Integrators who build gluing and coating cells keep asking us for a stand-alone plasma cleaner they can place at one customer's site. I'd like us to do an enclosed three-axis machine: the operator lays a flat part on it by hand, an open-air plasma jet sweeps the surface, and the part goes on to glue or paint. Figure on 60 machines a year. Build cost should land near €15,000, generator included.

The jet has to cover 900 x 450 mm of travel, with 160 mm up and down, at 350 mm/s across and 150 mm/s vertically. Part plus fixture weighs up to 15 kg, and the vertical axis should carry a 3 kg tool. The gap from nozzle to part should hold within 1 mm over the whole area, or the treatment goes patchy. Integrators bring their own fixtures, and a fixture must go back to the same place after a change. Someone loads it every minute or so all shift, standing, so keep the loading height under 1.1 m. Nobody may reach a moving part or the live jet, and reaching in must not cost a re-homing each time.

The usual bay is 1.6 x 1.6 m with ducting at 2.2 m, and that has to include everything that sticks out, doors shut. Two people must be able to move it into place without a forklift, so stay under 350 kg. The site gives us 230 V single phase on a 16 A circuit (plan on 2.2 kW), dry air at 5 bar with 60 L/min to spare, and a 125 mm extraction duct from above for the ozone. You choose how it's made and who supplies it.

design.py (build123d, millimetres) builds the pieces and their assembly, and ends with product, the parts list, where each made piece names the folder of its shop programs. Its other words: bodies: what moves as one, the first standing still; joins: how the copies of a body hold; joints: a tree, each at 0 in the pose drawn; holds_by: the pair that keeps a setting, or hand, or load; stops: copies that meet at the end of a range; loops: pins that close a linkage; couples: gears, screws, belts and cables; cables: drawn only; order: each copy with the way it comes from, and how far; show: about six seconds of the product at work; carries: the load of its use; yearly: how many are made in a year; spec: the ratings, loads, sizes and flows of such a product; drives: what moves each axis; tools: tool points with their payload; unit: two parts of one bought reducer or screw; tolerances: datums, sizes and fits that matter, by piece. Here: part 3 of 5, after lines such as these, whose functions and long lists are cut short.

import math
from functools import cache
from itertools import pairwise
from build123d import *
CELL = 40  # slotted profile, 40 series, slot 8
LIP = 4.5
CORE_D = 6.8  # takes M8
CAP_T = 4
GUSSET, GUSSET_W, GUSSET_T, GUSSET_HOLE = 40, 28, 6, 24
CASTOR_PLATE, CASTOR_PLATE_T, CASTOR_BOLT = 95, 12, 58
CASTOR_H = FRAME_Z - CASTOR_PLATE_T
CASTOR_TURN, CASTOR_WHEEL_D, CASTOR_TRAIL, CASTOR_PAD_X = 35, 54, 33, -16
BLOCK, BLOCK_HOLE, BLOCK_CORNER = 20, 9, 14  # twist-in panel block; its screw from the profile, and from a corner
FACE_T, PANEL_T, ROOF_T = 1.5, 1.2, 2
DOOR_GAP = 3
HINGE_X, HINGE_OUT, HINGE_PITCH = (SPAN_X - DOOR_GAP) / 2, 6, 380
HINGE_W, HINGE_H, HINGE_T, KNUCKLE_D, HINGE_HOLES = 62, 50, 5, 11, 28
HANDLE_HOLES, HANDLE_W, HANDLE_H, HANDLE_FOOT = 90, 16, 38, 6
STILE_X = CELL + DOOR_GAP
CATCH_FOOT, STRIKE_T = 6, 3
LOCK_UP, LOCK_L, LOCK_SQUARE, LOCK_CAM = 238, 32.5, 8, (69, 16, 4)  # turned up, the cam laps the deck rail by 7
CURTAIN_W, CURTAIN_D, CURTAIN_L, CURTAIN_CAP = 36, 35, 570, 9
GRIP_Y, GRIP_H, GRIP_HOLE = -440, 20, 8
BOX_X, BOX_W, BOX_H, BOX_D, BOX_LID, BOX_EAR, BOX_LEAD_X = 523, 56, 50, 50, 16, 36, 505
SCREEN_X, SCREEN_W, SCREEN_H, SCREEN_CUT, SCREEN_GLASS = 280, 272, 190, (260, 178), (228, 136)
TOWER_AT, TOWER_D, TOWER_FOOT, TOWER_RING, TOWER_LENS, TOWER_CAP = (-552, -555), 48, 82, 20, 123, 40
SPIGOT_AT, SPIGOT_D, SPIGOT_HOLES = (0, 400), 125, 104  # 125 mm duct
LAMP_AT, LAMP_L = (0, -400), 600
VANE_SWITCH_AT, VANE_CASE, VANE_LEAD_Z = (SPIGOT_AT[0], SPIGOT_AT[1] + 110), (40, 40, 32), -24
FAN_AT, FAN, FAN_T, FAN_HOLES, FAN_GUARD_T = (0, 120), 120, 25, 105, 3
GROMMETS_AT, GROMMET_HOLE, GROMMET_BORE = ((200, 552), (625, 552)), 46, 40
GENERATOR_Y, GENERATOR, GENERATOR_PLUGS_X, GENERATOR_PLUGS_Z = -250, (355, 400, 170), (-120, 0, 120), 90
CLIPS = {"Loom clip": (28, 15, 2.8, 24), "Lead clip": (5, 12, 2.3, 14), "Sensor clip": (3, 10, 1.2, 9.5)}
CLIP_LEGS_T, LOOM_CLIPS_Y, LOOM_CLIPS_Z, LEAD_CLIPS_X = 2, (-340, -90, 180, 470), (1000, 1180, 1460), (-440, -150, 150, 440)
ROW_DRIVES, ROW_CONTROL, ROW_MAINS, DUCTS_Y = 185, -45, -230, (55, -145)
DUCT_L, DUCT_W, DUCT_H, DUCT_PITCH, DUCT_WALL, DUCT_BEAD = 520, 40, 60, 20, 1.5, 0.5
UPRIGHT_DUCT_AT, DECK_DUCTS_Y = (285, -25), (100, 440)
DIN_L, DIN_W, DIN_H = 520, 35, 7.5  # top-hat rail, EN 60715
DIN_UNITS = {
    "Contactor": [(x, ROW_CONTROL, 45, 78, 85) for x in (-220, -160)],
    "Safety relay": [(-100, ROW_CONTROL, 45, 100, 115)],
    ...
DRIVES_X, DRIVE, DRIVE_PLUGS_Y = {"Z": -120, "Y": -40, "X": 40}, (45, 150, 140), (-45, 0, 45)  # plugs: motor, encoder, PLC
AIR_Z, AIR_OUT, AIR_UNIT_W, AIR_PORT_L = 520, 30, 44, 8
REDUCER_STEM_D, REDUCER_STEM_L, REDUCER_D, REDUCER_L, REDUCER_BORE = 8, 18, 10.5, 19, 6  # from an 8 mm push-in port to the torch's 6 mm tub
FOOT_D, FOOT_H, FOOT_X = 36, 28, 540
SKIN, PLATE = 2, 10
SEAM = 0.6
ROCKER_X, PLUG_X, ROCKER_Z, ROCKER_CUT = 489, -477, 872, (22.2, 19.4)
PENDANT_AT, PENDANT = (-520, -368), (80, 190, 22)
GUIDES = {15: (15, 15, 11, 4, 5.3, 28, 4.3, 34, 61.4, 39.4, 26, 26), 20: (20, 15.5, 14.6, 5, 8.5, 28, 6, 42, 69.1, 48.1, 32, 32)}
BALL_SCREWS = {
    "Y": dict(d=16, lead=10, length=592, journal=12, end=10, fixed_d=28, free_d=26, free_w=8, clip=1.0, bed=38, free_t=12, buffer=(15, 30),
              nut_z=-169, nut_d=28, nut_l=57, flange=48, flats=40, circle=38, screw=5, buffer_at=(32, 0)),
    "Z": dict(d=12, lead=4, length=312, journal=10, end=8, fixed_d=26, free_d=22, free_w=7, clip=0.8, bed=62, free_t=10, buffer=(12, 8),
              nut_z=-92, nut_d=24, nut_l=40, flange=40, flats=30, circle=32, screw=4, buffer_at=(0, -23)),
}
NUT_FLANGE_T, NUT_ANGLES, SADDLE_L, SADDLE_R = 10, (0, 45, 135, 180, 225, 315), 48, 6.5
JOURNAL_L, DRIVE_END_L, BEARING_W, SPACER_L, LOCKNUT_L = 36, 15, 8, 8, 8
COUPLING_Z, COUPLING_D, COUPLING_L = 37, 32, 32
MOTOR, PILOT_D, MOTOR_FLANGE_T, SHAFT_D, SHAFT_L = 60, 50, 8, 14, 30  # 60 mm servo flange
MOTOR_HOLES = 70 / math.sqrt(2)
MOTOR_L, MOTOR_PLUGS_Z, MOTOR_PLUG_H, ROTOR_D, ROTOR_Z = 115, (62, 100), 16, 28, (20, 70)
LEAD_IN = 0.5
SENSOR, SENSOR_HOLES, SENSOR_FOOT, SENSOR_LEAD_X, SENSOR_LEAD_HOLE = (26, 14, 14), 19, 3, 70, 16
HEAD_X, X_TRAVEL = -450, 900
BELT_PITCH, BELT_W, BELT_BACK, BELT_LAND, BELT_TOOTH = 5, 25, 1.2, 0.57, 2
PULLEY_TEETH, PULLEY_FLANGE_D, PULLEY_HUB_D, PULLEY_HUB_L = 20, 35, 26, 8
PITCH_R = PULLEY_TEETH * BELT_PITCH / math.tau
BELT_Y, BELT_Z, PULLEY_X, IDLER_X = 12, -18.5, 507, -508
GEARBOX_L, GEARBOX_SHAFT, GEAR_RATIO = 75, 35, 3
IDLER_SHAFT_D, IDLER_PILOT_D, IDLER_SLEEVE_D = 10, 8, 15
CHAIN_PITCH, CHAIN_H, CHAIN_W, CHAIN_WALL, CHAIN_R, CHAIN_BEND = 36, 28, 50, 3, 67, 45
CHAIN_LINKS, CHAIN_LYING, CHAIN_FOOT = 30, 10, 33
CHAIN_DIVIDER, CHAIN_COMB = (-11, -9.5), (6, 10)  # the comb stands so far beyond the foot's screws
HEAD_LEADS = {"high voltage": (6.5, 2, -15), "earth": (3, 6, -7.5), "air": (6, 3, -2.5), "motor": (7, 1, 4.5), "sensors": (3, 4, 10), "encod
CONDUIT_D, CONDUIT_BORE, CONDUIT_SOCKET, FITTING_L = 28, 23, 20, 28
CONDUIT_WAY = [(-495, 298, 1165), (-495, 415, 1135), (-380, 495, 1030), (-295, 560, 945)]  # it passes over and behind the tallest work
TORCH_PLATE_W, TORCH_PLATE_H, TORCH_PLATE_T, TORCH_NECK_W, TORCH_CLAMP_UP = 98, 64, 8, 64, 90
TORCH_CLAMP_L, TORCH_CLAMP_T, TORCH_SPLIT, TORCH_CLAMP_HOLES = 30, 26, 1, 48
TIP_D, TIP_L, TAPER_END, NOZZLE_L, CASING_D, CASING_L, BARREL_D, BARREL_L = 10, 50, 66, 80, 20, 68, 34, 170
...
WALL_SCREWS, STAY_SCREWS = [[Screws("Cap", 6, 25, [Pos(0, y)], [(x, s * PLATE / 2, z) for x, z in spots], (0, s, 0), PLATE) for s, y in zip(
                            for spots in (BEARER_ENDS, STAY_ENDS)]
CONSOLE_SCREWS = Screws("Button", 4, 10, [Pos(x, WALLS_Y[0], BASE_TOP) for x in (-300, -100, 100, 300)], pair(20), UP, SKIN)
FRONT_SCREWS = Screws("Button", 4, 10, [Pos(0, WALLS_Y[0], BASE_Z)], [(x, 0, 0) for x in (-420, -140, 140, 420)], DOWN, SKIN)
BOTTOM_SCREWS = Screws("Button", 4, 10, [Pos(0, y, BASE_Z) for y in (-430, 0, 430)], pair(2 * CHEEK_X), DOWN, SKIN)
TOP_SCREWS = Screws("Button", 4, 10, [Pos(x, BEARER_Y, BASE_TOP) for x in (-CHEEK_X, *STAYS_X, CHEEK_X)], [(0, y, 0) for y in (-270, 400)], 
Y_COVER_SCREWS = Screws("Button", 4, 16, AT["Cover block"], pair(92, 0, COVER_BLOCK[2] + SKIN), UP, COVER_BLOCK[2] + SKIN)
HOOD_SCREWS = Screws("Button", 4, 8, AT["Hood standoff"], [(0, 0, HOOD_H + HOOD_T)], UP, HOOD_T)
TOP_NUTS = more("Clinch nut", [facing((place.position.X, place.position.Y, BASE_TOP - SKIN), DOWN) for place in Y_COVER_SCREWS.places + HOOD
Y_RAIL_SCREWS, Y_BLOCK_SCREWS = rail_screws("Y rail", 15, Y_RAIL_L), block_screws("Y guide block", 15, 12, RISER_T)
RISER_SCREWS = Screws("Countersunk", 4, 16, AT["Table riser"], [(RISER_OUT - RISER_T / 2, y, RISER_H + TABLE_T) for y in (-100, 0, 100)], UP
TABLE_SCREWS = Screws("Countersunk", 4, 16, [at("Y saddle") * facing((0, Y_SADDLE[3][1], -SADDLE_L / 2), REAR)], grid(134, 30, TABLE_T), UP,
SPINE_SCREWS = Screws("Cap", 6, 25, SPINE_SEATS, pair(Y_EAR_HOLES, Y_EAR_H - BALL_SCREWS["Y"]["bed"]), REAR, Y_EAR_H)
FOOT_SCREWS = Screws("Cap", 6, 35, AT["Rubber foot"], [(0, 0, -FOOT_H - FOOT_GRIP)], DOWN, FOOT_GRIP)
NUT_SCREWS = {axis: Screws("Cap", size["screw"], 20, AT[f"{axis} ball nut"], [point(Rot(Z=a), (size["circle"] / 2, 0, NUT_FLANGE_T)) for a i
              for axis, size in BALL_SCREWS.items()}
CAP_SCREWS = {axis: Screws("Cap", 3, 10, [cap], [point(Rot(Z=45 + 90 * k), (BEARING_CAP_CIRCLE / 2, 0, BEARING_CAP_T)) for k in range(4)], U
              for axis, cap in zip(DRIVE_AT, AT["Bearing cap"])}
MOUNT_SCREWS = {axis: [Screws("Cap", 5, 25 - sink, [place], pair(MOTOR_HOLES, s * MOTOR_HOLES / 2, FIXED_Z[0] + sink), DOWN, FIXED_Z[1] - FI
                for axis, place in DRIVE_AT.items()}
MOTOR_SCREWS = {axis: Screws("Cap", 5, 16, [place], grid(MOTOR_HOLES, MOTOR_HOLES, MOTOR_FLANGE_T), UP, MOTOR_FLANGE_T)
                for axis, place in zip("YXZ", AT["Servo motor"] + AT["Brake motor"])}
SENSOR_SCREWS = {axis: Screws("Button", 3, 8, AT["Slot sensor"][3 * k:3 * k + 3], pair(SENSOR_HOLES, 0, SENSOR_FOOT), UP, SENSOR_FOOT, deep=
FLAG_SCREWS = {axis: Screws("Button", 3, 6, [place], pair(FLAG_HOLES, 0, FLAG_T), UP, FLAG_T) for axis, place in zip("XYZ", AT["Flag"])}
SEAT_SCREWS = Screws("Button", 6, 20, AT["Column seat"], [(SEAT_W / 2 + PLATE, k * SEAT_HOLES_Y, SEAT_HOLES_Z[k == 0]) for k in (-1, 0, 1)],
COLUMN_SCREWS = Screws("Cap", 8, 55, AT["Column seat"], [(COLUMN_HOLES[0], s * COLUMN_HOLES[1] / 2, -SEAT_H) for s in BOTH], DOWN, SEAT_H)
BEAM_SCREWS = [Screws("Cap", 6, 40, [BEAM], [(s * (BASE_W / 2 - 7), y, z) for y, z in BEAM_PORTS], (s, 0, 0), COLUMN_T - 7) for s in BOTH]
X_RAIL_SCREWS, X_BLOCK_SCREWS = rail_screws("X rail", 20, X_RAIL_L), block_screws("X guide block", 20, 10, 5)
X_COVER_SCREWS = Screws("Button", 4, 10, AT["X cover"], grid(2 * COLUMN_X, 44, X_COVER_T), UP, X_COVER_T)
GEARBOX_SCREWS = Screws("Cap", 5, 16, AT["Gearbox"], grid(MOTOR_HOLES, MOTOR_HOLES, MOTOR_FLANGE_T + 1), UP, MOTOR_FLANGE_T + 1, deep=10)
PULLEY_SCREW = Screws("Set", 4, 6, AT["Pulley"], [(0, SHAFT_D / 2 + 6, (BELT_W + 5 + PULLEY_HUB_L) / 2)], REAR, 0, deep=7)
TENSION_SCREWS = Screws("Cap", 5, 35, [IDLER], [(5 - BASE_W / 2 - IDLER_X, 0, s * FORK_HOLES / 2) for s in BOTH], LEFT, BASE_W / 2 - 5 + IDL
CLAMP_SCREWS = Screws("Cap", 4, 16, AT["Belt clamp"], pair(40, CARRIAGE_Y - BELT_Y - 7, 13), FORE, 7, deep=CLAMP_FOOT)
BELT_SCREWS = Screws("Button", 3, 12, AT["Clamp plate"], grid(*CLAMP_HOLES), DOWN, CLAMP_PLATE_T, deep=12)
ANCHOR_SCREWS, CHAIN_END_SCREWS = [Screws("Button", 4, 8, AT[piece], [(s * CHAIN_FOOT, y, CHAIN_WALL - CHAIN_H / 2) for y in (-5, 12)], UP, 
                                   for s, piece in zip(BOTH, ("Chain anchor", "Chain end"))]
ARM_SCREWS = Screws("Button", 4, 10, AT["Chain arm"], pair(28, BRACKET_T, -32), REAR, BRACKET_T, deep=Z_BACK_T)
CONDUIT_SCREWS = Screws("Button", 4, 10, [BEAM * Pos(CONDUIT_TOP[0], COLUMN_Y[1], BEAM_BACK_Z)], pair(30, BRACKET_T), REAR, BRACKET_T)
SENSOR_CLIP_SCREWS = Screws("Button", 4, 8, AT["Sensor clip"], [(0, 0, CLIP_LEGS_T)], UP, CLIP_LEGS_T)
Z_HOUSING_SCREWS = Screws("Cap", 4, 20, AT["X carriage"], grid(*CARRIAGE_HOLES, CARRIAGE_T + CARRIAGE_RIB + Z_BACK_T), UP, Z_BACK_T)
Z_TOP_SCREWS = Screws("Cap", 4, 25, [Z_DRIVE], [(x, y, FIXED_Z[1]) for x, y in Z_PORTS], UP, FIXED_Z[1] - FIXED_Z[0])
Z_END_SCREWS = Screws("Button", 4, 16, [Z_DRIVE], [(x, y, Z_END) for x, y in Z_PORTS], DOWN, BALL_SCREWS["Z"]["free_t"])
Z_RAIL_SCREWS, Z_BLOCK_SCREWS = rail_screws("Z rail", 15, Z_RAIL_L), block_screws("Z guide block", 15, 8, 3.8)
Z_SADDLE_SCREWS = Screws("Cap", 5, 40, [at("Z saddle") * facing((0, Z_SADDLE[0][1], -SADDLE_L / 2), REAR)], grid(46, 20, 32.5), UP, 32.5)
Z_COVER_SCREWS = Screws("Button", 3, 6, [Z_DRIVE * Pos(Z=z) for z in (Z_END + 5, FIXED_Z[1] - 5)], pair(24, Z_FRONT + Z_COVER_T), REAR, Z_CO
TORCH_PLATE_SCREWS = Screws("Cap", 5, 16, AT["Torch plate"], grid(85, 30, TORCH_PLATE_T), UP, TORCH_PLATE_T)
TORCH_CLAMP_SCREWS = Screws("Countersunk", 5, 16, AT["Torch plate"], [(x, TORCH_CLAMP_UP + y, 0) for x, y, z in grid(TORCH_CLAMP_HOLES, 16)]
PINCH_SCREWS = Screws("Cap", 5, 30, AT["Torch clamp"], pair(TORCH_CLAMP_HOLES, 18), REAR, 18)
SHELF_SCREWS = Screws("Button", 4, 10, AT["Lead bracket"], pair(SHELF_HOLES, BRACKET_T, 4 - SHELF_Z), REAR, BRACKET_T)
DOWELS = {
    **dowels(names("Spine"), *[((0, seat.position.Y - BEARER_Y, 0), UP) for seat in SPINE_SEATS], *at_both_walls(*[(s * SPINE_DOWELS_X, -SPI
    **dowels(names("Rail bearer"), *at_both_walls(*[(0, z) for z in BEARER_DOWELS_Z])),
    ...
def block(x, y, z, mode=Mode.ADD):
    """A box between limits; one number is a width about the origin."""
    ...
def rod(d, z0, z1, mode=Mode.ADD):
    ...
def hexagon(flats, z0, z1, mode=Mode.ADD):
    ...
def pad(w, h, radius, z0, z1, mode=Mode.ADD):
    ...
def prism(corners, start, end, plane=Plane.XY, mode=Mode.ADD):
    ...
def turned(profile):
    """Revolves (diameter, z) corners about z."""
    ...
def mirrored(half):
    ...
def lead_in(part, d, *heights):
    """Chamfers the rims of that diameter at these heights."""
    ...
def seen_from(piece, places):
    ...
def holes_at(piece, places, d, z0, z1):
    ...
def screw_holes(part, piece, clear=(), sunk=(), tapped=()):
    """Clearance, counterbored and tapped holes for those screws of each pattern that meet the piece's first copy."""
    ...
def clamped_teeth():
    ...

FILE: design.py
def make_torch_plate():
    wide, narrow, high = TORCH_PLATE_W / 2, TORCH_NECK_W / 2, TORCH_PLATE_H / 2
    with BuildPart() as plate:
        prism(mirrored([(wide, -high), (wide, high), (narrow, high), (narrow, TORCH_CLAMP_UP + TORCH_CLAMP_L / 2 + 2)]), 0, TORCH_PLATE_T)
        fillet(plate.edges().filter_by(Axis.Z), SADDLE_R)
        screw_holes(plate, "Torch plate", clear=[TORCH_PLATE_SCREWS, TORCH_CLAMP_SCREWS])
    return plate.part


def make_torch_clamp():
    with BuildPart() as clamp:
        block(TORCH_NECK_W, (-TORCH_CLAMP_T, -TORCH_SPLIT / 2), TORCH_CLAMP_L)
        rod(BARREL_NECK_D, -TORCH_CLAMP_L, TORCH_CLAMP_L, CUT)
        screw_holes(clamp, "Torch clamp", tapped=[TORCH_CLAMP_SCREWS, PINCH_SCREWS])
    return clamp.part


def make_torch_clamp_cap():
    with BuildPart() as cap:
        block(TORCH_NECK_W, (TORCH_SPLIT / 2, TORCH_CLAMP_T - 2), TORCH_CLAMP_L)
        rod(BARREL_NECK_D, -TORCH_CLAMP_L, TORCH_CLAMP_L, CUT)
        screw_holes(cap, "Torch clamp cap", sunk=[PINCH_SCREWS], tapped=[EARTH_SCREWS["torch"]])
    return cap.part


def drill_step(large, small):
    """The length of a 118 degree drill's cone between two diameters."""
    return (large - small) / 2 / math.tan(math.radians(59))


def spigot(z, size, relief_d, relief_w):
    """A male thread above a shoulder at z, with its relief and its chamfer."""
    d, pitch, length = size
    return [(relief_d, z), (relief_d, z + relief_w), (d, z + relief_w), (d, z + length - pitch), (d - 2 * pitch, z + length)]


def spanner_flats(piece):
    across, start, end = FLATS[piece]
    with BuildSketch(Plane.XZ) as cuts:
        with Locations(*pair(across + 2 * FLAT_RUN_OUT, (start + end) / 2)):
            SlotCenterToCenter(end - start, 2 * FLAT_RUN_OUT, rotation=90)
    extrude(cuts.sketch, across, both=True, mode=CUT)


def make_nozzle():
    top = NOZZLE_L + NOZZLE_THREAD[2]
    with BuildPart() as nozzle:
        turned([(MOUTH_D, 0), (TIP_D - 3, 0), (TIP_D, 3), (TIP_D, TIP_L), (CASING_D, TAPER_END), (CASING_D, NOZZLE_L), *spigot(NOZZLE_L, NOZZLE_THREAD, *NOZZLE_RELIEF),
                (THROAT_D + 4, top), (THROAT_D, top - 2), (THROAT_D, MOUTH_L + drill_step(THROAT_D, MOUTH_D)), (MOUTH_D, MOUTH_L)])
        spanner_flats("Nozzle")
    return nozzle.part


def make_arc_casing():
    top, tapped = CASING_L + BARREL_THREAD[2], NOZZLE_THREAD[2] + 2
    with BuildPart() as casing:
        turned([(NOZZLE_THREAD[0], 0), (CASING_D, 0), (CASING_D, CASING_FLARE[0]), (BARREL_D, CASING_FLARE[1]), (BARREL_D, CASING_L),
                *spigot(CASING_L, BARREL_THREAD, SEAL_D, SEAL_GROOVE), (CERAMIC_D + 0.2, top), (CERAMIC_D + 0.2, top - CERAMIC_SEAT),
                (ARC_BORE, top - CERAMIC_SEAT), (ARC_BORE, tapped), (NOZZLE_THREAD[0], tapped)])
        spanner_flats("Arc casing")
    return casing.part


def make_torch_barrel():
    (d, pitch, length), shoulder = BARREL_THREAD, BARREL_L - BARREL_NECK_L
    mouth = [(SEAL_SEAT + 2 * LEAD_IN, 0), (SEAL_SEAT, LEAD_IN), (SEAL_SEAT, SEAL_GROOVE), (d, SEAL_GROOVE), (d, length + 3), (BARREL_BORE, length + 3)]
    with BuildPart() as barrel:
        turned([(BARREL_D, 0), (BARREL_D, shoulder), (BARREL_NECK_D, shoulder), (BARREL_NECK_D, BARREL_L), *[(d, BARREL_L - z) for d, z in mouth], *reversed(mouth)])
        spanner_flats("Torch barrel")
    return barrel.part


def make_torch_cap():
    below = [(d, -z) for d, z in spigot(0, BARREL_THREAD, SEAL_D, SEAL_GROOVE)]
    with BuildPart() as cap:
        turned([(TORCH_CAP_BORE, -BARREL_THREAD[2]), *reversed(below), (BARREL_D, 0), (BARREL_D, TORCH_CAP_H - 2), (BARREL_D - 4, TORCH_CAP_H), (GLAND_THREAD[0], TORCH_CAP_H),
                (GLAND_THREAD[0], TORCH_CAP_ROOM + drill_step(TORCH_CAP_BORE, GLAND_THREAD[0])), (TORCH_CAP_BORE, TORCH_CAP_ROOM)])
        holes_at("Torch cap", AT["Air fitting"], AIR_THREAD[0], -BARREL_D / 2, 0)
        spanner_flats("Torch cap")
    return cap.part

def make_insulating_sleeve():
    """The O-ring in its top sends all the air through the swirl ring, and presses sleeve, ring and ceramic tube onto their seat."""
    with BuildPart() as sleeve:
        rod(BARREL_BORE - 0.3, -SLEEVE_LAP, SLEEVE_L)
        rod(CERAMIC_D + 0.2, -SLEEVE_LAP, 0, CUT)
        rod(SLEEVE_BORE, 0, SLEEVE_L, CUT)
        rod(SLEEVE_SEAL_D + 2 * SLEEVE_SEAL_CORD, SLEEVE_L - SLEEVE_RECESS, SLEEVE_L, CUT)
        lead_in(sleeve, BARREL_BORE - 0.3, -SLEEVE_LAP)
    return sleeve.part


def swirl_holes():
    return [Rot(Z=360 * k / SWIRL_HOLES) * Pos(SWIRL_R, 0, (SWIRL_FLANGE - SWIRL_L) / 2) * Rot(X=SWIRL_LEAN) for k in range(SWIRL_HOLES)]


def make_swirl_ring():
    with BuildPart() as ring:
        rod(CERAMIC_BORE - 0.2, -SWIRL_L, 0)
        rod(CERAMIC_D - 0.5, 0, SWIRL_FLANGE)
        rod(ELECTRODE_STEM[0], -SWIRL_L, SWIRL_FLANGE, CUT)
        with Locations(*swirl_holes()):
            rod(SWIRL_HOLE, -SWIRL_L, SWIRL_L, CUT)
    return ring.part


def make_electrode():
    """The arc strikes over 10 mm from its tip to the casing; the swirling air draws it down to the nozzle."""
    (head_d, head_l), (stem_d, stem_l) = ELECTRODE_HEAD, ELECTRODE_STEM
    with BuildPart() as electrode:
        turned([(0, -ELECTRODE_L), (1, -ELECTRODE_L), (ELECTRODE_D, 3 - ELECTRODE_L), (ELECTRODE_D, -head_l - 2), (head_d, -head_l), (head_d, 0),
                *spigot(0, (stem_d, PITCH[stem_d], stem_l), *ELECTRODE_RELIEF), (0, stem_l)])
        spanner_flats("Electrode")
    return electrode.part


# ---------------------------------------------------------------- bought pieces: fasteners


def make_screw(kind, d, length):
    with BuildPart() as screw:
        shank = [(0, -length), (d, -length)]
        if kind == "Cap":
            top, key = d, KEY[d][0]
            turned([*shank, (d, 0), (CAP_HEAD[d], 0), (CAP_HEAD[d], top), (0, top)])
        elif kind == "Button":
            top, key, head = 0.55 * d, KEY[d][1], BUTTON_HEAD[d]
            turned([*shank, (d, 0), (head, 0), (0.92 * head, 0.45 * top), (0.55 * head, top), (0, top)])
        elif kind == "Countersunk":
            top, key = 0, KEY[d][1]
            turned([*shank, (d, (1 - SUNK_HEAD) * d / 2), (SUNK_HEAD * d, 0), (0, 0)])
        else:
            top, key = 0, KEY[d][2]
            turned([(0, -length), (0.6 * d, -length), (d, 0.2 * d - length), (d, 0), (0, 0)])
        hexagon(key, top - 0.45 * d, top, CUT)
    return screw.part


def make_dowel():
    with BuildPart() as pin:
        rod(DOWEL_D, 0, DOWEL_L)
        lead_in(pin, DOWEL_D, 0, DOWEL_L)
    return pin.part


def make_hammer_nut(d):
    with BuildPart() as nut:
        prism(mirrored([(7, -5), (9.5, -2.5), (9.5, 0)]), -3.9, 3.9, Plane.YZ)
        rod(7.6, 0, 2.2)
        rod(d, -5, 2.2, CUT)
    return nut.part


def make_nut(d, flats, z0, z1):
    with BuildPart() as nut:
        hexagon(flats, z0, z1)
        rod(d, z0, z1, CUT)
    return nut.part


def make_ring(bore, d, z0, z1):
    with BuildPart() as ring:
        rod(d, z0, z1)
        rod(bore, z0, z1, CUT)
    return ring.part


def make_clinch_nut(d):
    hole, body, height = CLINCH[d]
    with BuildPart() as nut:
        turned([(d, -0.9), (hole, -0.9), (hole, 0), (body, 0), (body, height), (d, height)])
    return nut.part


def make_locknut(d, flats):
    with BuildPart() as nut:
        add(make_ring(d, flats + 3, 0, LOCKNUT_L))
        block(flats, flats, (0, LOCKNUT_L), Mode.INTERSECT)
        with Locations(facing((0, 0, LOCKNUT_L / 2), (1, 1, 0))):  # its set screw's socket
            hexagon(KEY[4][2], flats / 2 - 0.5, flats, CUT)
    return nut.part


def make_earth_stud():
    with BuildPart() as stud:
        rod(STUD_D, 0, STUD_L)
        lead_in(stud, STUD_D, STUD_L)
    return stud.part


def make_earth_nut():
    with BuildPart() as nut:
        add(make_nut(STUD_D, 7, 0, 4.6))
        add(make_ring(STUD_D, 10, 0, 1))
    return nut.part


def make_standoff(d, flats, length):
    with BuildPart() as standoff:
        hexagon(flats, 0, length)
        rod(d, -6, 0)
        rod(d, length - 2 * d, length, CUT)
    return standoff.part


def make_circlip(axis):
    d, t = BALL_SCREWS[axis]["end"], BALL_SCREWS[axis]["clip"]
    with BuildPart() as clip:
        add(make_ring(d - 0.4, d + 3, -t, 0))
        block(1.5, (0, d), (-t, 0), CUT)
    return clip.part


def make_gland(d, flats, length, bore):
    with BuildPart() as gland:
        turned([(0, -length), (d, -length), (d, 5.5), (flats + 1.7, 5.5), (flats + 1.7, 16), (d, 22), (0, 22)])
        hexagon(flats, 0, 3.5)
        rod(bore, -length, 22, CUT)
    return gland.part


# ---------------------------------------------------------------- bought pieces: frame fittings


def make_panel_block():
    with BuildPart() as body:
        block(BLOCK, (-BLOCK_HOLE, BLOCK - BLOCK_HOLE), BLOCK)
        chamfer(body.edges().filter_by(Axis.Y), 2)
        block(5.6, (-BLOCK_HOLE - LIP, -BLOCK_HOLE), 5.6)
        block(7.8, (-BLOCK_HOLE - LIP - 3, -BLOCK_HOLE - LIP), 14)  # the hammer, turned behind the lips
        rod(5, -BLOCK, BLOCK, CUT)
    return body.part


def make_post_cap():
    with BuildPart() as cap:
        pad(CELL, CELL, 2, 0, CAP_T)
        rod(CORE_D + 0.09, -10, 0)
    return cap.part


def make_gusset():
    with BuildPart() as gusset:
        prism([(0, 0), (GUSSET, 0), (GUSSET, GUSSET_T), (GUSSET_T, GUSSET), (0, GUSSET)], -GUSSET_W / 2, GUSSET_W / 2, Plane.XZ)
        block((GUSSET_T, GUSSET), GUSSET_W - 6, (GUSSET_T, GUSSET), CUT)
        screw_holes(gusset, "Gusset", clear=GUSSET_SCREWS)
    return gusset.part


CASTOR_AXLE = facing((CASTOR_TRAIL, 0, CASTOR_WHEEL_D / 2 - CASTOR_H), FORE)


# The castors stand on their pads; their swivels, wheels and dials have no joints here
def make_castor_swivel():
    with BuildPart() as swivel:
        rod(74, -7, 0)
        block(80, 68, (-7, 0), Mode.INTERSECT)
        rod(12, 0, CASTOR_PLATE_T)
    return swivel.part


def make_castor_body():
    with BuildPart() as body:
        for z, x, length, width in ((-76, -2, 84, 56), (-50, -4, 90, 64), (-7, -2, 70, 62)):
            with BuildSketch(Plane.XY.offset(z)):
                with Locations((x, 0)):
                    RectangleRounded(length, width, 20)
        loft(ruled=True)
        with Locations(CASTOR_AXLE):
            rod(CASTOR_WHEEL_D + 4, -14, 14, CUT)
            rod(8, -20, 20)
        block((-60, -14), 44, (-42, -18), CUT)  # the window at the dial
        with Locations((CASTOR_PAD_X, 0)):
            rod(46, -36, -20, CUT)
            rod(12, -CASTOR_H, -20, CUT)
    return body.part


def make_castor_wheel():
    with BuildPart() as wheel:
        with Locations(CASTOR_AXLE):
            rod(CASTOR_WHEEL_D, -13, 13)
        chamfer(wheel.edges().filter_by(GeomType.CIRCLE), 2)
        with Locations(CASTOR_AXLE):
            rod(8.1, -13, 13, CUT)
    return wheel.part


def make_castor_dial():
    with BuildPart() as dial:
        with Locations((CASTOR_PAD_X, 0)):
            rod(45, -35, -20)
            with PolarLocations(22.5, 12):
                block(5, 4, (-35, -20), CUT)
            rod(12, -35, -20, CUT)
    return dial.part


def make_castor_pad():
    with BuildPart() as foot:
        with Locations((CASTOR_PAD_X, 0)):
            rod(48, -CASTOR_H, 11 - CASTOR_H)
            rod(12, -CASTOR_H, -21)
    return foot.part


def hinge_leaf(side, screws):
    """The door's leaf has the middle knuckle; the frame's has the outer two and the pin."""
    middle, pin = HINGE_H / 4, facing((0, 0, HINGE_OUT), REAR)
    with BuildPart() as leaf:
        block((side * DOOR_GAP / 2, side * HINGE_W / 2), HINGE_H, (0, HINGE_T))
        fillet(leaf.edges().filter_by(Axis.Z).group_by(Axis.X)[0 if side < 0 else -1], 4)
        with Locations(pin):
            if side < 0:
                rod(KNUCKLE_D, -HINGE_H / 2, HINGE_H / 2)
                rod(KNUCKLE_D + 0.6, -middle, middle, CUT)
                rod(5, -middle, middle)
            else:
                rod(KNUCKLE_D, 0.1 - middle, middle - 0.1)
                rod(KNUCKLE_D + 0.6, middle - 0.1, HINGE_H, CUT)
                rod(KNUCKLE_D + 0.6, -HINGE_H, 0.1 - middle, CUT)
                rod(5.1, -middle, middle, CUT)
        screw_holes(leaf, "Frame leaf", clear=[screws])
    return leaf.part


def make_frame_leaf():
    return hinge_leaf(-1, FRAME_LEAF_SCREWS)


def make_door_leaf():
    return hinge_leaf(1, DOOR_LEAF_SCREWS)


def make_handle():
    with BuildPart() as handle:
        with BuildSketch(Plane.XZ):
            RectangleRounded(HANDLE_HOLES + HANDLE_W, 2 * HANDLE_H, 16)
            RectangleRounded(HANDLE_HOLES - HANDLE_W, 2 * HANDLE_H - 20, 8, mode=CUT)
            Rectangle(2 * HANDLE_HOLES, HANDLE_H, align=(Align.CENTER, Align.MAX), mode=CUT)
        extrude(amount=HANDLE_W / 2, both=True)
        chamfer([e for side in handle.faces().filter_by(Axis.Y) for e in side.edges() if e.center().Z > 1], 2)
        screw_holes(handle, "Handle", sunk=[HANDLE_SCREWS])
    return handle.part


def make_door_catch():
    with BuildPart() as catch:
        block((-10, 18), CELL, (0, CATCH_FOOT))
        block((10, STILE_X + 15), CELL, (STRIKE_T, 15))
        screw_holes(catch, "Door catch", clear=[CATCH_SCREWS])
    return catch.part


def make_door_strike():
    with BuildPart() as strike:
        pad(24, CELL, 3, 0, STRIKE_T)
        screw_holes(strike, "Door strike", clear=[STRIKE_SCREWS])
    return strike.part


def make_lock_body():
    with BuildPart() as lock:
        operator(28, 4)
        rod(18, -LOCK_L, -13)
        block(LOCK_SQUARE, LOCK_SQUARE, (0.1 - LOCK_L - LOCK_CAM[2] / 2, -LOCK_L))  # ends short of its socket's floor
        block(2, 9, (2, 4), CUT)  # keyhole
        screw_holes(lock, "Lock body", tapped=[LOCK_SCREWS])
    return lock.part


def make_lock_cam():
    """Drawn turned clear, with the door unlocked; a quarter turn of the key takes its end up behind the deck rail."""
    length, width, t = LOCK_CAM
    with BuildPart() as cam:
        block((-width / 2, length), width, (-LOCK_L - t, -LOCK_L))
        block(LOCK_SQUARE + 0.1, LOCK_SQUARE + 0.1, (-LOCK_L - t / 2, -LOCK_L), CUT)
        screw_holes(cam, "Lock cam", clear=[LOCK_SCREWS])
    return cam.part


def make_grommet():
    lip = GROMMET_HOLE + 5
    with BuildPart() as grommet:
        turned([(GROMMET_BORE, -FACE_T - 2), (lip, -FACE_T - 2), (lip, -FACE_T), (GROMMET_HOLE, -FACE_T), (GROMMET_HOLE, 0), (lip, 0), (lip, 2), (GROMMET_BORE, 2)])
    return grommet.part


def make_bush(bore, d, length):
    with BuildPart() as bush:
        turned([(bore, -length), (d, -length), (d, 0), (d + 5, 0), (d + 5, 2), (bore, 2)])
    return bush.part


def make_cord_grip():
    """As tightened: the screw has drawn its slit shut, and the bore squeezes the lead by half a millimetre."""
    with BuildPart() as grip:
        block((-5, GRIP_HOLE + 6), 12, (0, GRIP_H))
        with Locations(facing((0, 0, GRIP_H / 2), REAR)):
            rod(4, -6, 6, CUT)
        screw_holes(grip, "Cord grip", clear=[GRIP_SCREWS], tapped=[GRIP_SCREWS])
    return grip.part


def make_clip(name):
    # Band and rubber lining are drawn as one
    bore, width, wall, reach = CLIPS[name]
    with BuildPart() as clip:
        block((-width / 2, reach), width, (0, CLIP_LEGS_T))
        with Locations(facing((reach, 0, bore / 2 + wall), REAR)):
            rod(bore + 2 * wall - 0.2, -width / 2, width / 2)
            rod(bore, -width / 2, width / 2, CUT)
        screw_holes(clip, name, clear=[CLIP_SCREWS, SENSOR_CLIP_SCREWS])
    return clip.part


def make_exhaust_spigot():
    with BuildPart() as collar:
        turned([(SPIGOT_D - 4, 0), (SPIGOT_D + 40, 0), (SPIGOT_D + 40, 4), (SPIGOT_D - 1, 4), (SPIGOT_D - 1, 55), (SPIGOT_D - 4, 55)])
        screw_holes(collar, "Exhaust spigot", tapped=[SPIGOT_SCREWS])
    return collar.part


def make_rubber_foot():
    """A stud above, for the base's wall; a tapped steel insert below, for the screw that holds it down on the deck bearer."""
    with BuildPart() as foot:
        turned([(0, -FOOT_H), (FOOT_D - 6, -FOOT_H), (FOOT_D, 0), (6, 0), (6, 15), (0, 15)])
        screw_holes(foot, "Rubber foot", tapped=[FOOT_SCREWS])
    return foot.part


# ---------------------------------------------------------------- bought pieces: controls and lamps


def curtain_section(z0, z1):
    with BuildSketch(Plane.XY.offset(z0)) as section:
        with Locations((0, -CURTAIN_D / 2 - 1)):
            RectangleRounded(CURTAIN_W, CURTAIN_D, 4)
    extrude(section.sketch, z1 - z0)


def make_light_curtain():
    with BuildPart() as bar:
        curtain_section(-CURTAIN_L / 2, CURTAIN_L / 2)
        with Locations(*pair(CURTAIN_W, -CURTAIN_D / 2 - 1)):  # the beams' window, and the groove opposite
            block(2, 14, CURTAIN_L, CUT)
    return bar.part


def make_curtain_cap():
    with BuildPart() as cap:
        curtain_section(-CURTAIN_CAP, 0)
        screw_holes(cap, "Curtain cap", tapped=[CURTAIN_SCREWS])
    return cap.part


def make_start_box():
    with BuildPart() as box:
        pad(2 * BOX_EAR + 14, BOX_H + 4, 4, 0, 3)
        pad(BOX_W, BOX_H, 4, 3, BOX_D - BOX_LID - SEAM)
        pad(BOX_W - 2, BOX_H - 2, 3, 3, BOX_D)  # the seam under its lid
        pad(BOX_W, BOX_H, 4, BOX_D - BOX_LID, BOX_D)
        chamfer(box.edges().group_by(Axis.Z)[-1], 2)
        rod(30, BOX_D, BOX_D + 6)
        screw_holes(box, "Start box", clear=[BOX_SCREWS])
    return box.part


def make_start_button():
    with BuildPart() as button:
        rod(26, BOX_D + 6, BOX_D + 10)
        chamfer(button.edges().sort_by(Axis.Z)[-1], 1)
    return button.part

def make_touchscreen():
    with BuildPart() as screen:
        pad(SCREEN_W, SCREEN_H, 4, 0, 6)
        chamfer(screen.edges().group_by(Axis.Z)[-1], 1.5)
        block(*SCREEN_GLASS, (3, 6), CUT)
        block(SCREEN_CUT[0] - 0.2, SCREEN_CUT[1] - 0.2, (-4, 0))
        block(SCREEN_CUT[0] - 2, SCREEN_CUT[1] - 2, (-36, 0))
        with Locations(*seen_from("Touchscreen", AT["Screen clamp"])):
            block((-5, 0), 14, (-22, -12), CUT)
    return screen.part


def make_screen_glass():
    with BuildPart() as glass:
        block(SCREEN_GLASS[0] - 3, SCREEN_GLASS[1] - 3, (3, 5))
    return glass.part


def make_screen_clamp():
    with BuildPart() as clamp:
        block((-5, 12), 14, (-22, -12))
        with Locations((7, 0)):
            rod(4, -30, 0)
    return clamp.part


def operator(collar_d, collar_h):
    """The threaded barrel and the collar of a 22 mm panel device."""
    turned([(0, -13), (22, -13), (22, 0), (collar_d, 0), (collar_d, collar_h - 1), (collar_d - 2, collar_h), (0, collar_h)])


def make_stop_body():
    with BuildPart() as body:
        operator(52, 3)
        rod(30, 3, 18)
    return body.part


def make_stop_head():
    with BuildPart() as head:
        rod(44, 22, 38)
        fillet(head.edges().sort_by(Axis.Z)[-1], 7)
        rod(18, 18, 22)
    return head.part


def make_key_switch():
    with BuildPart() as body:
        operator(29, 11)
    return body.part


def make_key_barrel():
    with BuildPart() as barrel:
        rod(14, 11, 14)
        prism(mirrored([(4, 14), (4, 19), (10, 23), (10, 34), (6, 38)]), -1, 1, Plane.YZ)
    return barrel.part


def make_isolator_knob():
    with BuildPart() as knob:
        operator(60, 10)
        block(12, 52, (10, 30))
    return knob.part


def make_contacts(w, h):
    with BuildPart() as contacts:
        block(30, 30, (-19, -13))
        block(w, h, (-47, -19))
        with Locations(*grid(w / 2, h - 12)):
            rod(5.5, -47, -44, CUT)
    return contacts.part


def make_tower_foot():
    with BuildPart() as foot:
        operator(TOWER_D + 2, TOWER_FOOT)
    return foot.part


def make_tower_lens():
    return make_ring(TOWER_D - 6, TOWER_D, TOWER_FOOT + TOWER_RING, TOWER_FOOT + TOWER_RING + TOWER_LENS)


def make_tower_cap():
    foot = TOWER_FOOT + TOWER_RING + TOWER_LENS
    with BuildPart() as cap:
        rod(TOWER_D - 1, foot, foot + 2 * TOWER_CAP)
        split(bisect_by=Plane(Pos(Z=foot + TOWER_CAP) * Rot(Y=20)), keep=Keep.BOTTOM)
    return cap.part


def make_chamber_lamp():
    with BuildPart() as lamp:
        block(LAMP_L, 44, (-28, 0))
        fillet(lamp.edges().filter_by(Axis.X).group_by(Axis.Z)[0], 14)
        screw_holes(lamp, "Chamber lamp", tapped=[LAMP_SCREWS])
    return lamp.part


def make_vane_switch():
    """The draught lifts its vane toward the spigot, and closes its contact."""
    # Case and vane are drawn as one
    with BuildPart() as switch:
        block(*VANE_CASE[:2], (-VANE_CASE[2], 0))
        block(6, (-70, -VANE_CASE[1] / 2), (-16, -13))
        block(44, (-125, -65), (-14, -13))
        screw_holes(switch, "Vane switch", tapped=[VANE_SCREWS])
    return switch.part


def small_operator(head):
    """A 19 mm panel device with that head."""
    with BuildPart() as body:
        turned([(0, -30), (16, -30), (16, -16), (19, -16), (19, 0), *head])
    return body.part


def make_console_button():
    return small_operator([(22, 0), (21, 2), (15, 2), (15, 4), (0, 4)])


def make_console_stop():
    return small_operator([(22, 0), (22, 8), (14, 8), (14, 14), (28, 14), (28, 22), (24, 26), (14, 28), (0, 28)])


def make_pendant_socket():
    return small_operator([(22, 0), (22, 2), (12, 2), (12, 10), (0, 10)])


def make_pendant_plug():
    with BuildPart() as plug:
        pad(36, 17, 7, 2, 24)
        rod(10, 24, 30)
        rod(12, 2, 10, CUT)
    return plug.part


def make_rocker_housing():
    with BuildPart() as housing:
        pad(27, 24, 1.5, 0, 2)
        block(ROCKER_CUT[0] - 0.2, ROCKER_CUT[1] - 0.2, (-20, 0))
        prism(mirrored([(ROCKER_CUT[0] / 2 - 0.1, -9), (ROCKER_CUT[0] / 2 + 0.4, -SKIN)]), -4, 4, Plane.XZ)  # its two barbs
    return housing.part


def make_rocker():
    with BuildPart() as rocker:
        prism([(-8, 2), (8, 2), (8, 3), (0, 4), (-8, 7)], -9, 9, Plane.YZ)
    return rocker.part


def make_pendant_shell():
    w, length, t = PENDANT
    with BuildPart() as shell:
        pad(w, length, 16, 0, t)
        chamfer(shell.edges().filter_by(Plane.XY), 4)
        pad(w - 12, length - 12, 10, t - 3, t, CUT)
    return shell.part


def make_pendant_face():
    w, length, t = PENDANT
    with BuildPart() as face:
        pad(w - 12, length - 12, 10, t - 3, t + 1)
        block(w - 26, (25, 75), (t, t + 1), CUT)
        with Locations((0, -32)):
            with GridLocations(14, 18, 4, 5):
                block(10, 12, (t + 1, t + 2))
    return face.part


# ---------------------------------------------------------------- bought pieces: electrics and air


def make_fan_frame():
    with BuildPart() as frame:
        pad(FAN, FAN, 6, -FAN_T, 0)
        rod(FAN - 4, -FAN_T, 0, CUT)
        rod(42, -4, 0)
        block(FAN - 2, 5, (-3, 0))
        block(5, FAN - 2, (-3, 0))
        screw_holes(frame, "Fan frame", tapped=[FAN_SCREWS])
    return frame.part


def make_fan_rotor():
    with BuildPart() as rotor:
        rod(42, 1 - FAN_T, -4)
        with Locations(*[Rot(Z=360 * k / 7) * Pos(36, 0, -14) * Rot(X=35) for k in range(7)]):
            Box(38, 26, 1.5)
    return rotor.part


def make_fan_guard():
    with BuildPart() as guard:
        pad(FAN, FAN, 6, 0, FAN_GUARD_T)
        for d in range(FAN - 4, 30, -14):
            rod(d, 0, FAN_GUARD_T, CUT)
            rod(d - 10, 0, FAN_GUARD_T)
        block(FAN, 4, (0, FAN_GUARD_T))
        block(4, FAN, (0, FAN_GUARD_T))
        screw_holes(guard, "Fan guard", clear=[FAN_GUARD_SCREWS])
    return guard.part


def make_generator():
    w, depth, h = GENERATOR
    with BuildPart() as case:
        block(w, depth, (0, h))
        fillet(case.edges().filter_by(Axis.Y).group_by(Axis.Z)[-1], 6)
        block(w + 45, depth - 40, (0, 2))
        block((-140, -20), (-depth / 2, 2 - depth / 2), (80, 140), CUT)  # display
        with Locations(*[facing((x, -depth / 2, 110), FORE) for x in (40, 90, 140)]):
            rod(24, 0, 14)
        with Locations(*[(x, -depth / 2, 40) for x in range(-140, 141, 20)]):
            block(6, 4, 40, CUT)
        with Locations(*[facing((x, depth / 2, GENERATOR_PLUGS_Z), REAR) for x in GENERATOR_PLUGS_X]):
            rod(26, 0, 30)
        screw_holes(case, "Generator", clear=[GENERATOR_SCREWS], tapped=[EARTH_SCREWS["generator"]])
    return case.part


def make_din_rail():
    with BuildPart() as rail:
        prism(mirrored([(13.5, 0), (13.5, DIN_H - 1), (DIN_W / 2, DIN_H - 1), (DIN_W / 2, DIN_H), (12.5, DIN_H), (12.5, 1)]), -DIN_L / 2, DIN_L / 2, Plane.YZ)
        screw_holes(rail, "DIN rail", clear=[DIN_SCREWS])
    return rail.part


def make_din_unit(name):
    """A case whose foot hooks round the rail, with a row of terminals above and below its front."""
    w, h, depth = DIN_UNITS[name][0][2:]
    with BuildPart() as unit:
        block(w, h, (-3, depth - 14))
        block(w, h - 32, (0, depth))
        block(w, DIN_W, (-1, 0), CUT)
        block(w, DIN_W - 1.2, (-3, 0), CUT)
        with GridLocations(11, h - 16, w // 12, 2):
            block(6, 6, (depth - 18, depth), CUT)
    return unit.part


def make_wire_duct():
    with BuildPart() as duct:
        block(DUCT_L, DUCT_W, (0, DUCT_H))
        prism(mirrored([(DUCT_W / 2 + DUCT_BEAD, DUCT_H - 2), (DUCT_W / 2, DUCT_H)]), -DUCT_L / 2, DUCT_L / 2, Plane.YZ)  # the beads that the lid snaps over
        block(DUCT_L, DUCT_W - 2 * DUCT_WALL, (2, DUCT_H), CUT)
        with GridLocations(DUCT_PITCH, 0, DUCT_L // DUCT_PITCH - 1, 1):
            block(12, 2 * DUCT_W, (6, DUCT_H), CUT)
        screw_holes(duct, "Wire duct", clear=[DUCT_SCREWS])
    return duct.part


def make_upright_duct():
    with BuildPart() as duct:
        add(make_wire_duct())
        with Locations(*[(y - UPRIGHT_DUCT_AT[1], 0) for y in DUCTS_Y]):  # two fingers are broken out where a level duct meets it
            block(2 * DUCT_PITCH, 2 * DUCT_W, (6, DUCT_H), CUT)
    return duct.part


def make_duct_lid():
    with BuildPart() as lid:
        block(DUCT_L, DUCT_W + 2 * (DUCT_BEAD + DUCT_WALL), (-4, DUCT_WALL))
        block(DUCT_L, DUCT_W + 2 * DUCT_BEAD, (-2, 0), CUT)
        block(DUCT_L, DUCT_W, (-4, 0), CUT)
    return lid.part


def make_servo_drive():
    w, h, depth = DRIVE
    with BuildPart() as drive:
        block(w, h + 30, (0, 4))
        block(w, h, (0, depth))
        with Locations(*[(w / 2, 0, z) for z in range(20, 100, 10)]):
            block(16, h, 5, CUT)
        with Locations(*[(0, y) for y in DRIVE_PLUGS_Y]):
            block(16, 30, (depth, depth + 14))
        screw_holes(drive, "Servo drive", clear=[DRIVE_SCREWS])
    return drive.part


def make_earth_lug(d):
    with BuildPart() as lug:
        rod(2 * d + 1, 0, LUG_T)
        block(5, (0, LUG_L), (0, LUG_T))
        block(5, (LUG_L / 2, LUG_L), (0, 5))
        rod(d + 0.3, 0, LUG_T, CUT)
    return lug.part


def make_lead_ferrule():
    """Soldered to the high voltage lead's core; screwed onto the electrode's stem, it locks that too."""
    with BuildPart() as ferrule:
        hexagon(FERRULE_FLATS, 0, FERRULE_L)
        rod(ELECTRODE_STEM[0], 0, FERRULE_THREAD, CUT)
        rod(2, FERRULE_THREAD + 2, FERRULE_L, CUT)
    return ferrule.part


def air_unit(name, above, below):
    """A ported block with a knob, coil or dial above it and a bowl below, each (diameter, length)."""
    with BuildPart() as unit:
        block(AIR_UNIT_W, 40, (0, AIR_OUT + 22))
        with Locations(facing((0, 0, AIR_OUT), REAR)):
            rod(above[0], 0, 20 + above[1])
            rod(below[0], -20 - below[1], 0)
        with Locations(facing((0, 0, AIR_OUT), RIGHT)):
            rod(15, -AIR_UNIT_W / 2 - AIR_PORT_L, AIR_UNIT_W / 2 + AIR_PORT_L)
        screw_holes(unit, name, tapped=[AIR_SCREWS])
    return unit.part


def make_flow_switch():
    with BuildPart() as switch:
        add(air_unit("Flow switch", (28, 26), (14, 4)))
        holes_at("Flow switch", AT["Air reducer"], REDUCER_STEM_D, -REDUCER_STEM_L, 0)
    return switch.part


def make_air_reducer():
    with BuildPart() as reducer:
        rod(REDUCER_STEM_D, -REDUCER_STEM_L, 0)
        rod(REDUCER_D, 0, REDUCER_L)
        rod(REDUCER_BORE - 1, -REDUCER_STEM_L, REDUCER_L, CUT)
        rod(REDUCER_BORE, 2, REDUCER_L, CUT)
        lead_in(reducer, REDUCER_STEM_D, -REDUCER_STEM_L)
    return reducer.part


def make_air_fitting():
    """Its orifice meters the torch's air: 50 litres a minute with the regulator at 2 bar."""
    with BuildPart() as fitting:
        rod(AIR_THREAD[0], -AIR_THREAD[2], 0)
        hexagon(13, 0, 5)
        rod(11.8, 5, 19)
        rod(4.5, -AIR_THREAD[2], 0, CUT)
        rod(ORIFICE_D, 0, 2, CUT)
        rod(6, 2, 19, CUT)
    return fitting.part


def make_o_ring(bore, cord):
    with BuildPart() as ring:
        Torus((bore + cord) / 2, cord / 2)
    return ring.part


# ---------------------------------------------------------------- bought pieces: guides and drives


def rail_section(size, play=0.0):
    w, h, waist = GUIDES[size][0] / 2 + play, GUIDES[size][1], GUIDES[size][2] / 2 + play
    return mirrored([(w, 0), (w, 0.45 * h), (waist, 0.58 * h), (waist, 0.68 * h), (w, 0.8 * h), (w, 0.95 * h + play), (w - 0.05 * h, h + play)])


def make_guide_rail(name, size, length, screws):
    with BuildPart() as rail:
        prism(rail_section(size), -length / 2, length / 2, Plane.YZ)
        screw_holes(rail, name, sunk=[screws])
    return rail.part


def make_guide_block(name, size, screws):
    height, gap, width, length, steel = GUIDES[size][5:10]
    with BuildPart() as carriage:
        block(steel, width, (gap, height))
        block(length, width - 1, (gap, height - 1.2))  # end caps with their wipers
        prism(rail_section(size, 0.1), -length / 2, length / 2, Plane.YZ, CUT)
        screw_holes(carriage, name, tapped=[screws])
    return carriage.part


def make_ball_screw(axis):
    d, length, journal, end, free_w, clip = (BALL_SCREWS[axis][key] for key in ("d", "length", "journal", "end", "free_w", "clip"))
    groove, top = -length - free_w, JOURNAL_L + DRIVE_END_L
    with BuildPart() as screw:
        turned([(0, groove - 3), (end - 1, groove - 3), (end, groove - 2.5), (end, groove - clip - 0.1), (end - 0.4, groove - clip - 0.1), (end - 0.4, groove), (end, groove),
                (end, -length), (d, -length), (d, 0), (journal, 0), (journal, JOURNAL_L), (end, JOURNAL_L), (end, top - 0.5), (end - 1, top), (0, top)])
    return screw.part


def make_ball_nut(axis):
    size = BALL_SCREWS[axis]
    with BuildPart() as nut:
        rod(size["flange"], 0, NUT_FLANGE_T)
        block(size["flange"], size["flats"], (0, NUT_FLANGE_T), Mode.INTERSECT)
        rod(size["nut_d"], NUT_FLANGE_T - size["nut_l"], 0)
        rod(size["d"] + 0.4, -size["nut_l"], NUT_FLANGE_T, CUT)
        screw_holes(nut, f"{axis} ball nut", clear=[NUT_SCREWS[axis]])
    return nut.part


def make_inner_ring(bore, d, width):
    return make_ring(bore, bore + 0.32 * (d - bore), 0, width)


def make_outer_ring(bore, d, width):
    return make_ring(bore + 0.32 * (d - bore) + 0.2, d, 0, width)

def make_coupling(axis):
    with BuildPart() as coupling:
        turned([(BALL_SCREWS[axis]["end"], 0), (COUPLING_D, 0), (COUPLING_D, 12), (26, 12), (26, 18), (COUPLING_D, 18), (COUPLING_D, COUPLING_L),
                (SHAFT_D, COUPLING_L), (SHAFT_D, 14.5), (BALL_SCREWS[axis]["end"], 14.5)])
        for z0, z1 in ((0, 11), (19, COUPLING_L)):  # each hub's slit, and the recess of its clamp screw
            block((0, COUPLING_D), 1, (z0, z1), CUT)
            with Locations(facing((10, 0, (z0 + z1) / 2), REAR)):
                rod(6, 7, COUPLING_D, CUT)
    return coupling.part


def make_motor():
    with BuildPart() as motor:
        pad(MOTOR, MOTOR, 4, 0, MOTOR_L - 28)
        with Locations(*grid(MOTOR, MOTOR)):
            block(21, 21, (MOTOR_FLANGE_T, MOTOR_L), CUT)
        rod(MOTOR - 6, MOTOR_L - 28, MOTOR_L)  # encoder
        rod(PILOT_D - 0.02, -3, 0)
        with Locations(*[(0, 0, z) for z in MOTOR_PLUGS_Z]):  # keyed plugs for power and encoder
            block(22, (20, MOTOR / 2 + MOTOR_PLUG_H), 20)
        rod(SHAFT_D + 0.1, -3, ROTOR_Z[0], CUT)
        rod(ROTOR_D + 1, ROTOR_Z[0] - 0.05, ROTOR_Z[1] + 0.05, CUT)
        with Locations(*grid(MOTOR_HOLES, MOTOR_HOLES)):
            rod(CLEARANCE[5], 0, MOTOR_FLANGE_T, CUT)
    return motor.part


def make_motor_shaft():
    with BuildPart() as shaft:
        rod(SHAFT_D, -SHAFT_L, ROTOR_Z[0])
        rod(ROTOR_D, *ROTOR_Z)
        lead_in(shaft, SHAFT_D, -SHAFT_L)
    return shaft.part


def make_gearbox():
    with BuildPart() as case:
        pad(MOTOR, MOTOR, 4, 0, GEARBOX_SCREWS.grip)
        rod(MOTOR - 4, 0, GEARBOX_L)
        pad(MOTOR, MOTOR, 4, GEARBOX_L - 12, GEARBOX_L)
        rod(PILOT_D, -3, 0)
        rod(SHAFT_D + 0.1, -3, 20, CUT)
        rod(40.1, 20, GEARBOX_L, CUT)
        rod(PILOT_D, GEARBOX_L - 4, GEARBOX_L, CUT)
        screw_holes(case, "Gearbox", clear=[GEARBOX_SCREWS], tapped=[MOTOR_SCREWS["X"]])
    return case.part


def make_gearbox_output():
    with BuildPart() as output:
        rod(SHAFT_D, -GEARBOX_SHAFT, 21)
        lead_in(output, SHAFT_D, -GEARBOX_SHAFT)
        rod(40, 20.1, 40)  # planet carrier
        block((0, SHAFT_D / 2 + 2), 5, (2 - GEARBOX_SHAFT, -8))  # key, DIN 6885
    return output.part


def make_gearbox_input():
    return make_ring(SHAFT_D, 40, 40.5, GEARBOX_L - 6)


def tooth_phase():
    """Degrees by which the first belt tooth on the pulley lies past its lowest point."""
    return math.degrees((HEAD_X + clamped_teeth()[-1] - PULLEY_X) % BELT_PITCH / PITCH_R)


def toothed_wheel(phase):
    face, land = BELT_W / 2 + 1, PITCH_R - BELT_LAND
    rod(2 * land, -face, face)
    with PolarLocations(land, PULLEY_TEETH, phase):
        block(2 * BELT_TOOTH + 0.3, 3.1, 2 * face, CUT)
    for s in BOTH:
        rod(PULLEY_FLANGE_D, s * face, s * (face + 1.5))


def make_pulley():
    with BuildPart() as pulley:
        toothed_wheel(-tooth_phase())
        rod(PULLEY_HUB_D, BELT_W / 2 + 1, BELT_W / 2 + 2.5 + PULLEY_HUB_L)
        rod(SHAFT_D, -BELT_W, BELT_W, CUT)
        block((0, SHAFT_D / 2 + 2.3), 5, 2 * BELT_W, CUT)
        screw_holes(pulley, "Pulley", tapped=[PULLEY_SCREW])
    return pulley.part


def make_idler_pulley():
    # Its two sealed bearings are drawn as one sleeve with their inner rings and spacers
    with BuildPart() as pulley:
        toothed_wheel(tooth_phase())
        rod(IDLER_SLEEVE_D + 0.1, -BELT_W, BELT_W, CUT)
    return pulley.part


def belt_point(run, out):
    """The point that lies so far along the belt from the clamp, and so far outside its pitch line."""
    span, wrap, radius = PULLEY_X - IDLER_X, math.pi * PITCH_R, PITCH_R + out
    if (run := run - (PULLEY_X - HEAD_X)) < 0:
        return PULLEY_X + run, -radius
    if run < wrap:
        return PULLEY_X + radius * math.sin(run / PITCH_R), -radius * math.cos(run / PITCH_R)
    if (run := run - wrap) < span:
        return PULLEY_X - run, radius
    if (run := run - span) < wrap:
        return IDLER_X - radius * math.sin(run / PITCH_R), radius * math.cos(run / PITCH_R)
    return IDLER_X + run - wrap, -radius


def make_belt():
    """From the clamp along the lower run, round the pulley, back, and round the idler to the clamp."""
    # The belt is open, and its ends butt in the clamp; it is drawn closed
    length = 2 * (PULLEY_X - IDLER_X) + PULLEY_TEETH * BELT_PITCH
    runs = [(k + 0.5) * BELT_PITCH for k in range(length // BELT_PITCH)]
    tooth = [(-1.5, 0), (-0.9, BELT_TOOTH), (0.9, BELT_TOOTH), (1.5, 0)]
    with BuildSketch() as back:
        with Locations(((PULLEY_X + IDLER_X) / 2, 0)):
            SlotCenterToCenter(PULLEY_X - IDLER_X, 2 * (PITCH_R + BELT_BACK))
    teeth = Wire.make_polygon([belt_point(run + along, -BELT_LAND - depth) for run in runs for along, depth in tooth])
    with BuildPart() as belt:
        extrude(Face(back.wire(), [teeth]).moved(Pos(Z=-BELT_W / 2)), BELT_W, dir=UP)
    return belt.part


def make_buffer(d, length):
    with BuildPart() as buffer:
        turned([(0, -8), (4, -8), (4, 0), (d, 0), (d - 2, length), (0, length)])
    return buffer.part


def make_slot_sensor():
    length, width, height = SENSOR
    with BuildPart() as sensor:
        block(length, width, (0, SENSOR_FOOT))
        block(7, width, (0, height))
        block(7, 5, (SENSOR_FOOT, height), CUT)
        screw_holes(sensor, "Slot sensor", clear=[SENSOR_SCREWS["X"]])
    return sensor.part


# ---------------------------------------------------------------- bought pieces: cable chain and conduit

LINK_WAIST = (CHAIN_H / 2 + 1, CHAIN_PITCH - CHAIN_H / 2 - 1)
LINK_PIN_D, LINK_PEG_D, LINK_PEG_R = 8, 3, 9


def link_waist(x):
    block(x, CHAIN_W, CHAIN_H)
    block(x, CHAIN_W - 4 * CHAIN_WALL, CHAIN_H - 2 * CHAIN_WALL, CUT)
    block(x, CHAIN_DIVIDER, CHAIN_H)


def chain_foot(side):
    """The foot of an end piece. Each lead is pressed into a gap of its comb, which is a little narrower than the lead."""
    comb = tuple(side * (CHAIN_FOOT + x) for x in CHAIN_COMB)
    block((side * LINK_WAIST[0], comb[1]), CHAIN_W, (-CHAIN_H / 2, CHAIN_WALL - CHAIN_H / 2))
    block(comb, CHAIN_W, (-CHAIN_H / 2, 5))
    for d, seat, across in HEAD_LEADS.values():
        with Locations((0, across)):
            block(comb, d - 0.5, (-d / 2, 5), CUT)


def link_eyes():
    """The outer cheeks round the origin; a curved slot in each ends the bend both ways."""
    with BuildSketch(Plane.XZ.offset(CHAIN_W / 2 - CHAIN_WALL + 0.2), Plane.XZ.offset(-CHAIN_W / 2)) as cheeks:
        Circle(CHAIN_H / 2)
        Rectangle(LINK_WAIST[0], CHAIN_H, align=(Align.MIN, Align.CENTER))
        Circle(LINK_PIN_D / 2 + 0.1, mode=CUT)
        SlotArc(Edge.make_circle(LINK_PEG_R, start_angle=-CHAIN_BEND, end_angle=0), LINK_PEG_D + 0.2, mode=CUT)
    extrude(cheeks.sketch, CHAIN_WALL - 0.2, dir=FORE)


def link_pins(x):
    """The inner cheeks round x, with their pins and stop pegs."""
    inside = CHAIN_W / 2 - 2 * CHAIN_WALL
    for s in BOTH:
        block((x - LINK_WAIST[0], x), (s * inside, s * (inside + CHAIN_WALL)), CHAIN_H)
        with Locations(facing((x, 0, 0), (0, s, 0), RIGHT)):
            rod(CHAIN_H, inside, inside + CHAIN_WALL)
            rod(LINK_PIN_D, inside, CHAIN_W / 2 - 0.2)
            with Locations((LINK_PEG_R, 0)):
                rod(LINK_PEG_D, inside, CHAIN_W / 2 - 0.2)


def make_chain_link():
    with BuildPart() as link:
        link_waist(LINK_WAIST)
        link_eyes()
        link_pins(CHAIN_PITCH)
    return link.part


def make_chain_anchor():
    with BuildPart() as anchor:
        link_waist((-LINK_WAIST[1], -LINK_WAIST[0]))
        link_pins(0)
        chain_foot(-1)
        screw_holes(anchor, "Chain anchor", clear=[ANCHOR_SCREWS])
    return anchor.part


def make_chain_end():
    with BuildPart() as end:
        link_waist(LINK_WAIST)
        link_eyes()
        chain_foot(1)
        screw_holes(end, "Chain end", clear=[CHAIN_END_SCREWS])
    return end.part


@cache
def conduit_path():
    """From the floor of the upper fitting's socket to the floor of the lower one's."""
    (top, upper), (foot, lower) = [[point(fitting, (0, 0, z)) for z in (FITTING_L - CONDUIT_SOCKET, FITTING_L + 2)] for fitting in AT["Conduit fitting"]]
    return Wire([Edge.make_line(top, upper), Edge.make_spline([upper, *map(Vector, CONDUIT_WAY), lower], [Vector(DOWN)] * 2, scale=False), Edge.make_line(lower, foot)])


def make_conduit():
    path = conduit_path().moved(at("Conduit").inverse())
    with BuildPart() as conduit:
        with BuildSketch(Plane(path.position_at(0), z_dir=DOWN)):
            Circle(CONDUIT_D / 2)
            Circle(CONDUIT_BORE / 2, mode=CUT)
        sweep(path=path)
    return conduit.part


def make_conduit_fitting():
    floor = FITTING_L - CONDUIT_SOCKET
    with BuildPart() as fitting:
        turned([(CONDUIT_BORE + 2, -10), (32, -10), (32, 0), (38, 0), (36, FITTING_L), (CONDUIT_D, FITTING_L), (CONDUIT_D, floor), (CONDUIT_BORE + 2, floor)])
    return fitting.part


# ---------------------------------------------------------------- cables and hoses

BLACK, GREY, BLUE, RED, EARTH, ORANGE = "black rubber", "grey plastic", "blue plastic", "red plastic", "#4f9a2a plastic", "#e8761e plastic"


def run(d, *corners, body="frame", radius=0):
    """Straight runs between corners, with bends of the given radius, or else of four diameters where there is room."""
    spots = [Vector(c) for c in corners]
    ways = [(b - a).normalized() for a, b in zip(spots, spots[1:])]
    room = [(b - a).length * (0.95 if k in (0, len(ways) - 1) else 0.49) for k, (a, b) in enumerate(zip(spots, spots[1:]))]
    through = [(spots[0], ways[0])]
    for k, corner in enumerate(spots[1:-1]):
        reach = math.tan(math.radians(ways[k].get_angle(ways[k + 1])) / 2)
        cut = radius * reach if radius else min(4 * d * reach + 1, room[k], room[k + 1])
        through += [(corner - ways[k] * cut, ways[k]), (corner + ways[k + 1] * cut, ways[k + 1])]
    return [[body, list(spot), list(way)] for spot, way in [*through, (spots[-1], ways[-1])]]


def cable(d, finish, *corners):
    return {"d": d, "finish": finish, "through": run(d, *corners)}


def seat_in_ring(k, count, radius):
    """The seat after the ring's last is its middle."""
    return (radius * math.cos(math.tau * k / count), radius * math.sin(math.tau * k / count)) if k < count else (0, 0)


def terminal(unit, side, dx=0, depth=20, k=0):
    """A lead's end in the top (side 1) or bottom of a unit. Each end is a list of corners in the electrical plate's frame."""
    x, y, w, h = DIN_UNITS[unit][k][:4]
    return [(x + dx, y + side * h / 2, depth)]


def earth_way(k):
    return terminal("Earth terminal", 1, DUCT_PITCH * (k % 7 - 3), 12 + 10 * (k // 7))


def drive_terminal(axis, dx, depth):
    return [(DRIVES_X[axis] + dx, ROW_DRIVES - DRIVE[1] / 2, depth)]


def front_plug(x, y, z, slot, depth):
    """Out of a plug that faces the door, and back to a slot of the upper duct."""
    below = ROW_DRIVES - DRIVE[1] / 2 - 10
    return [(x, y, z), (x, y, z + depth + 30), (slot, below, z + depth + 30), (slot, below, depth)]
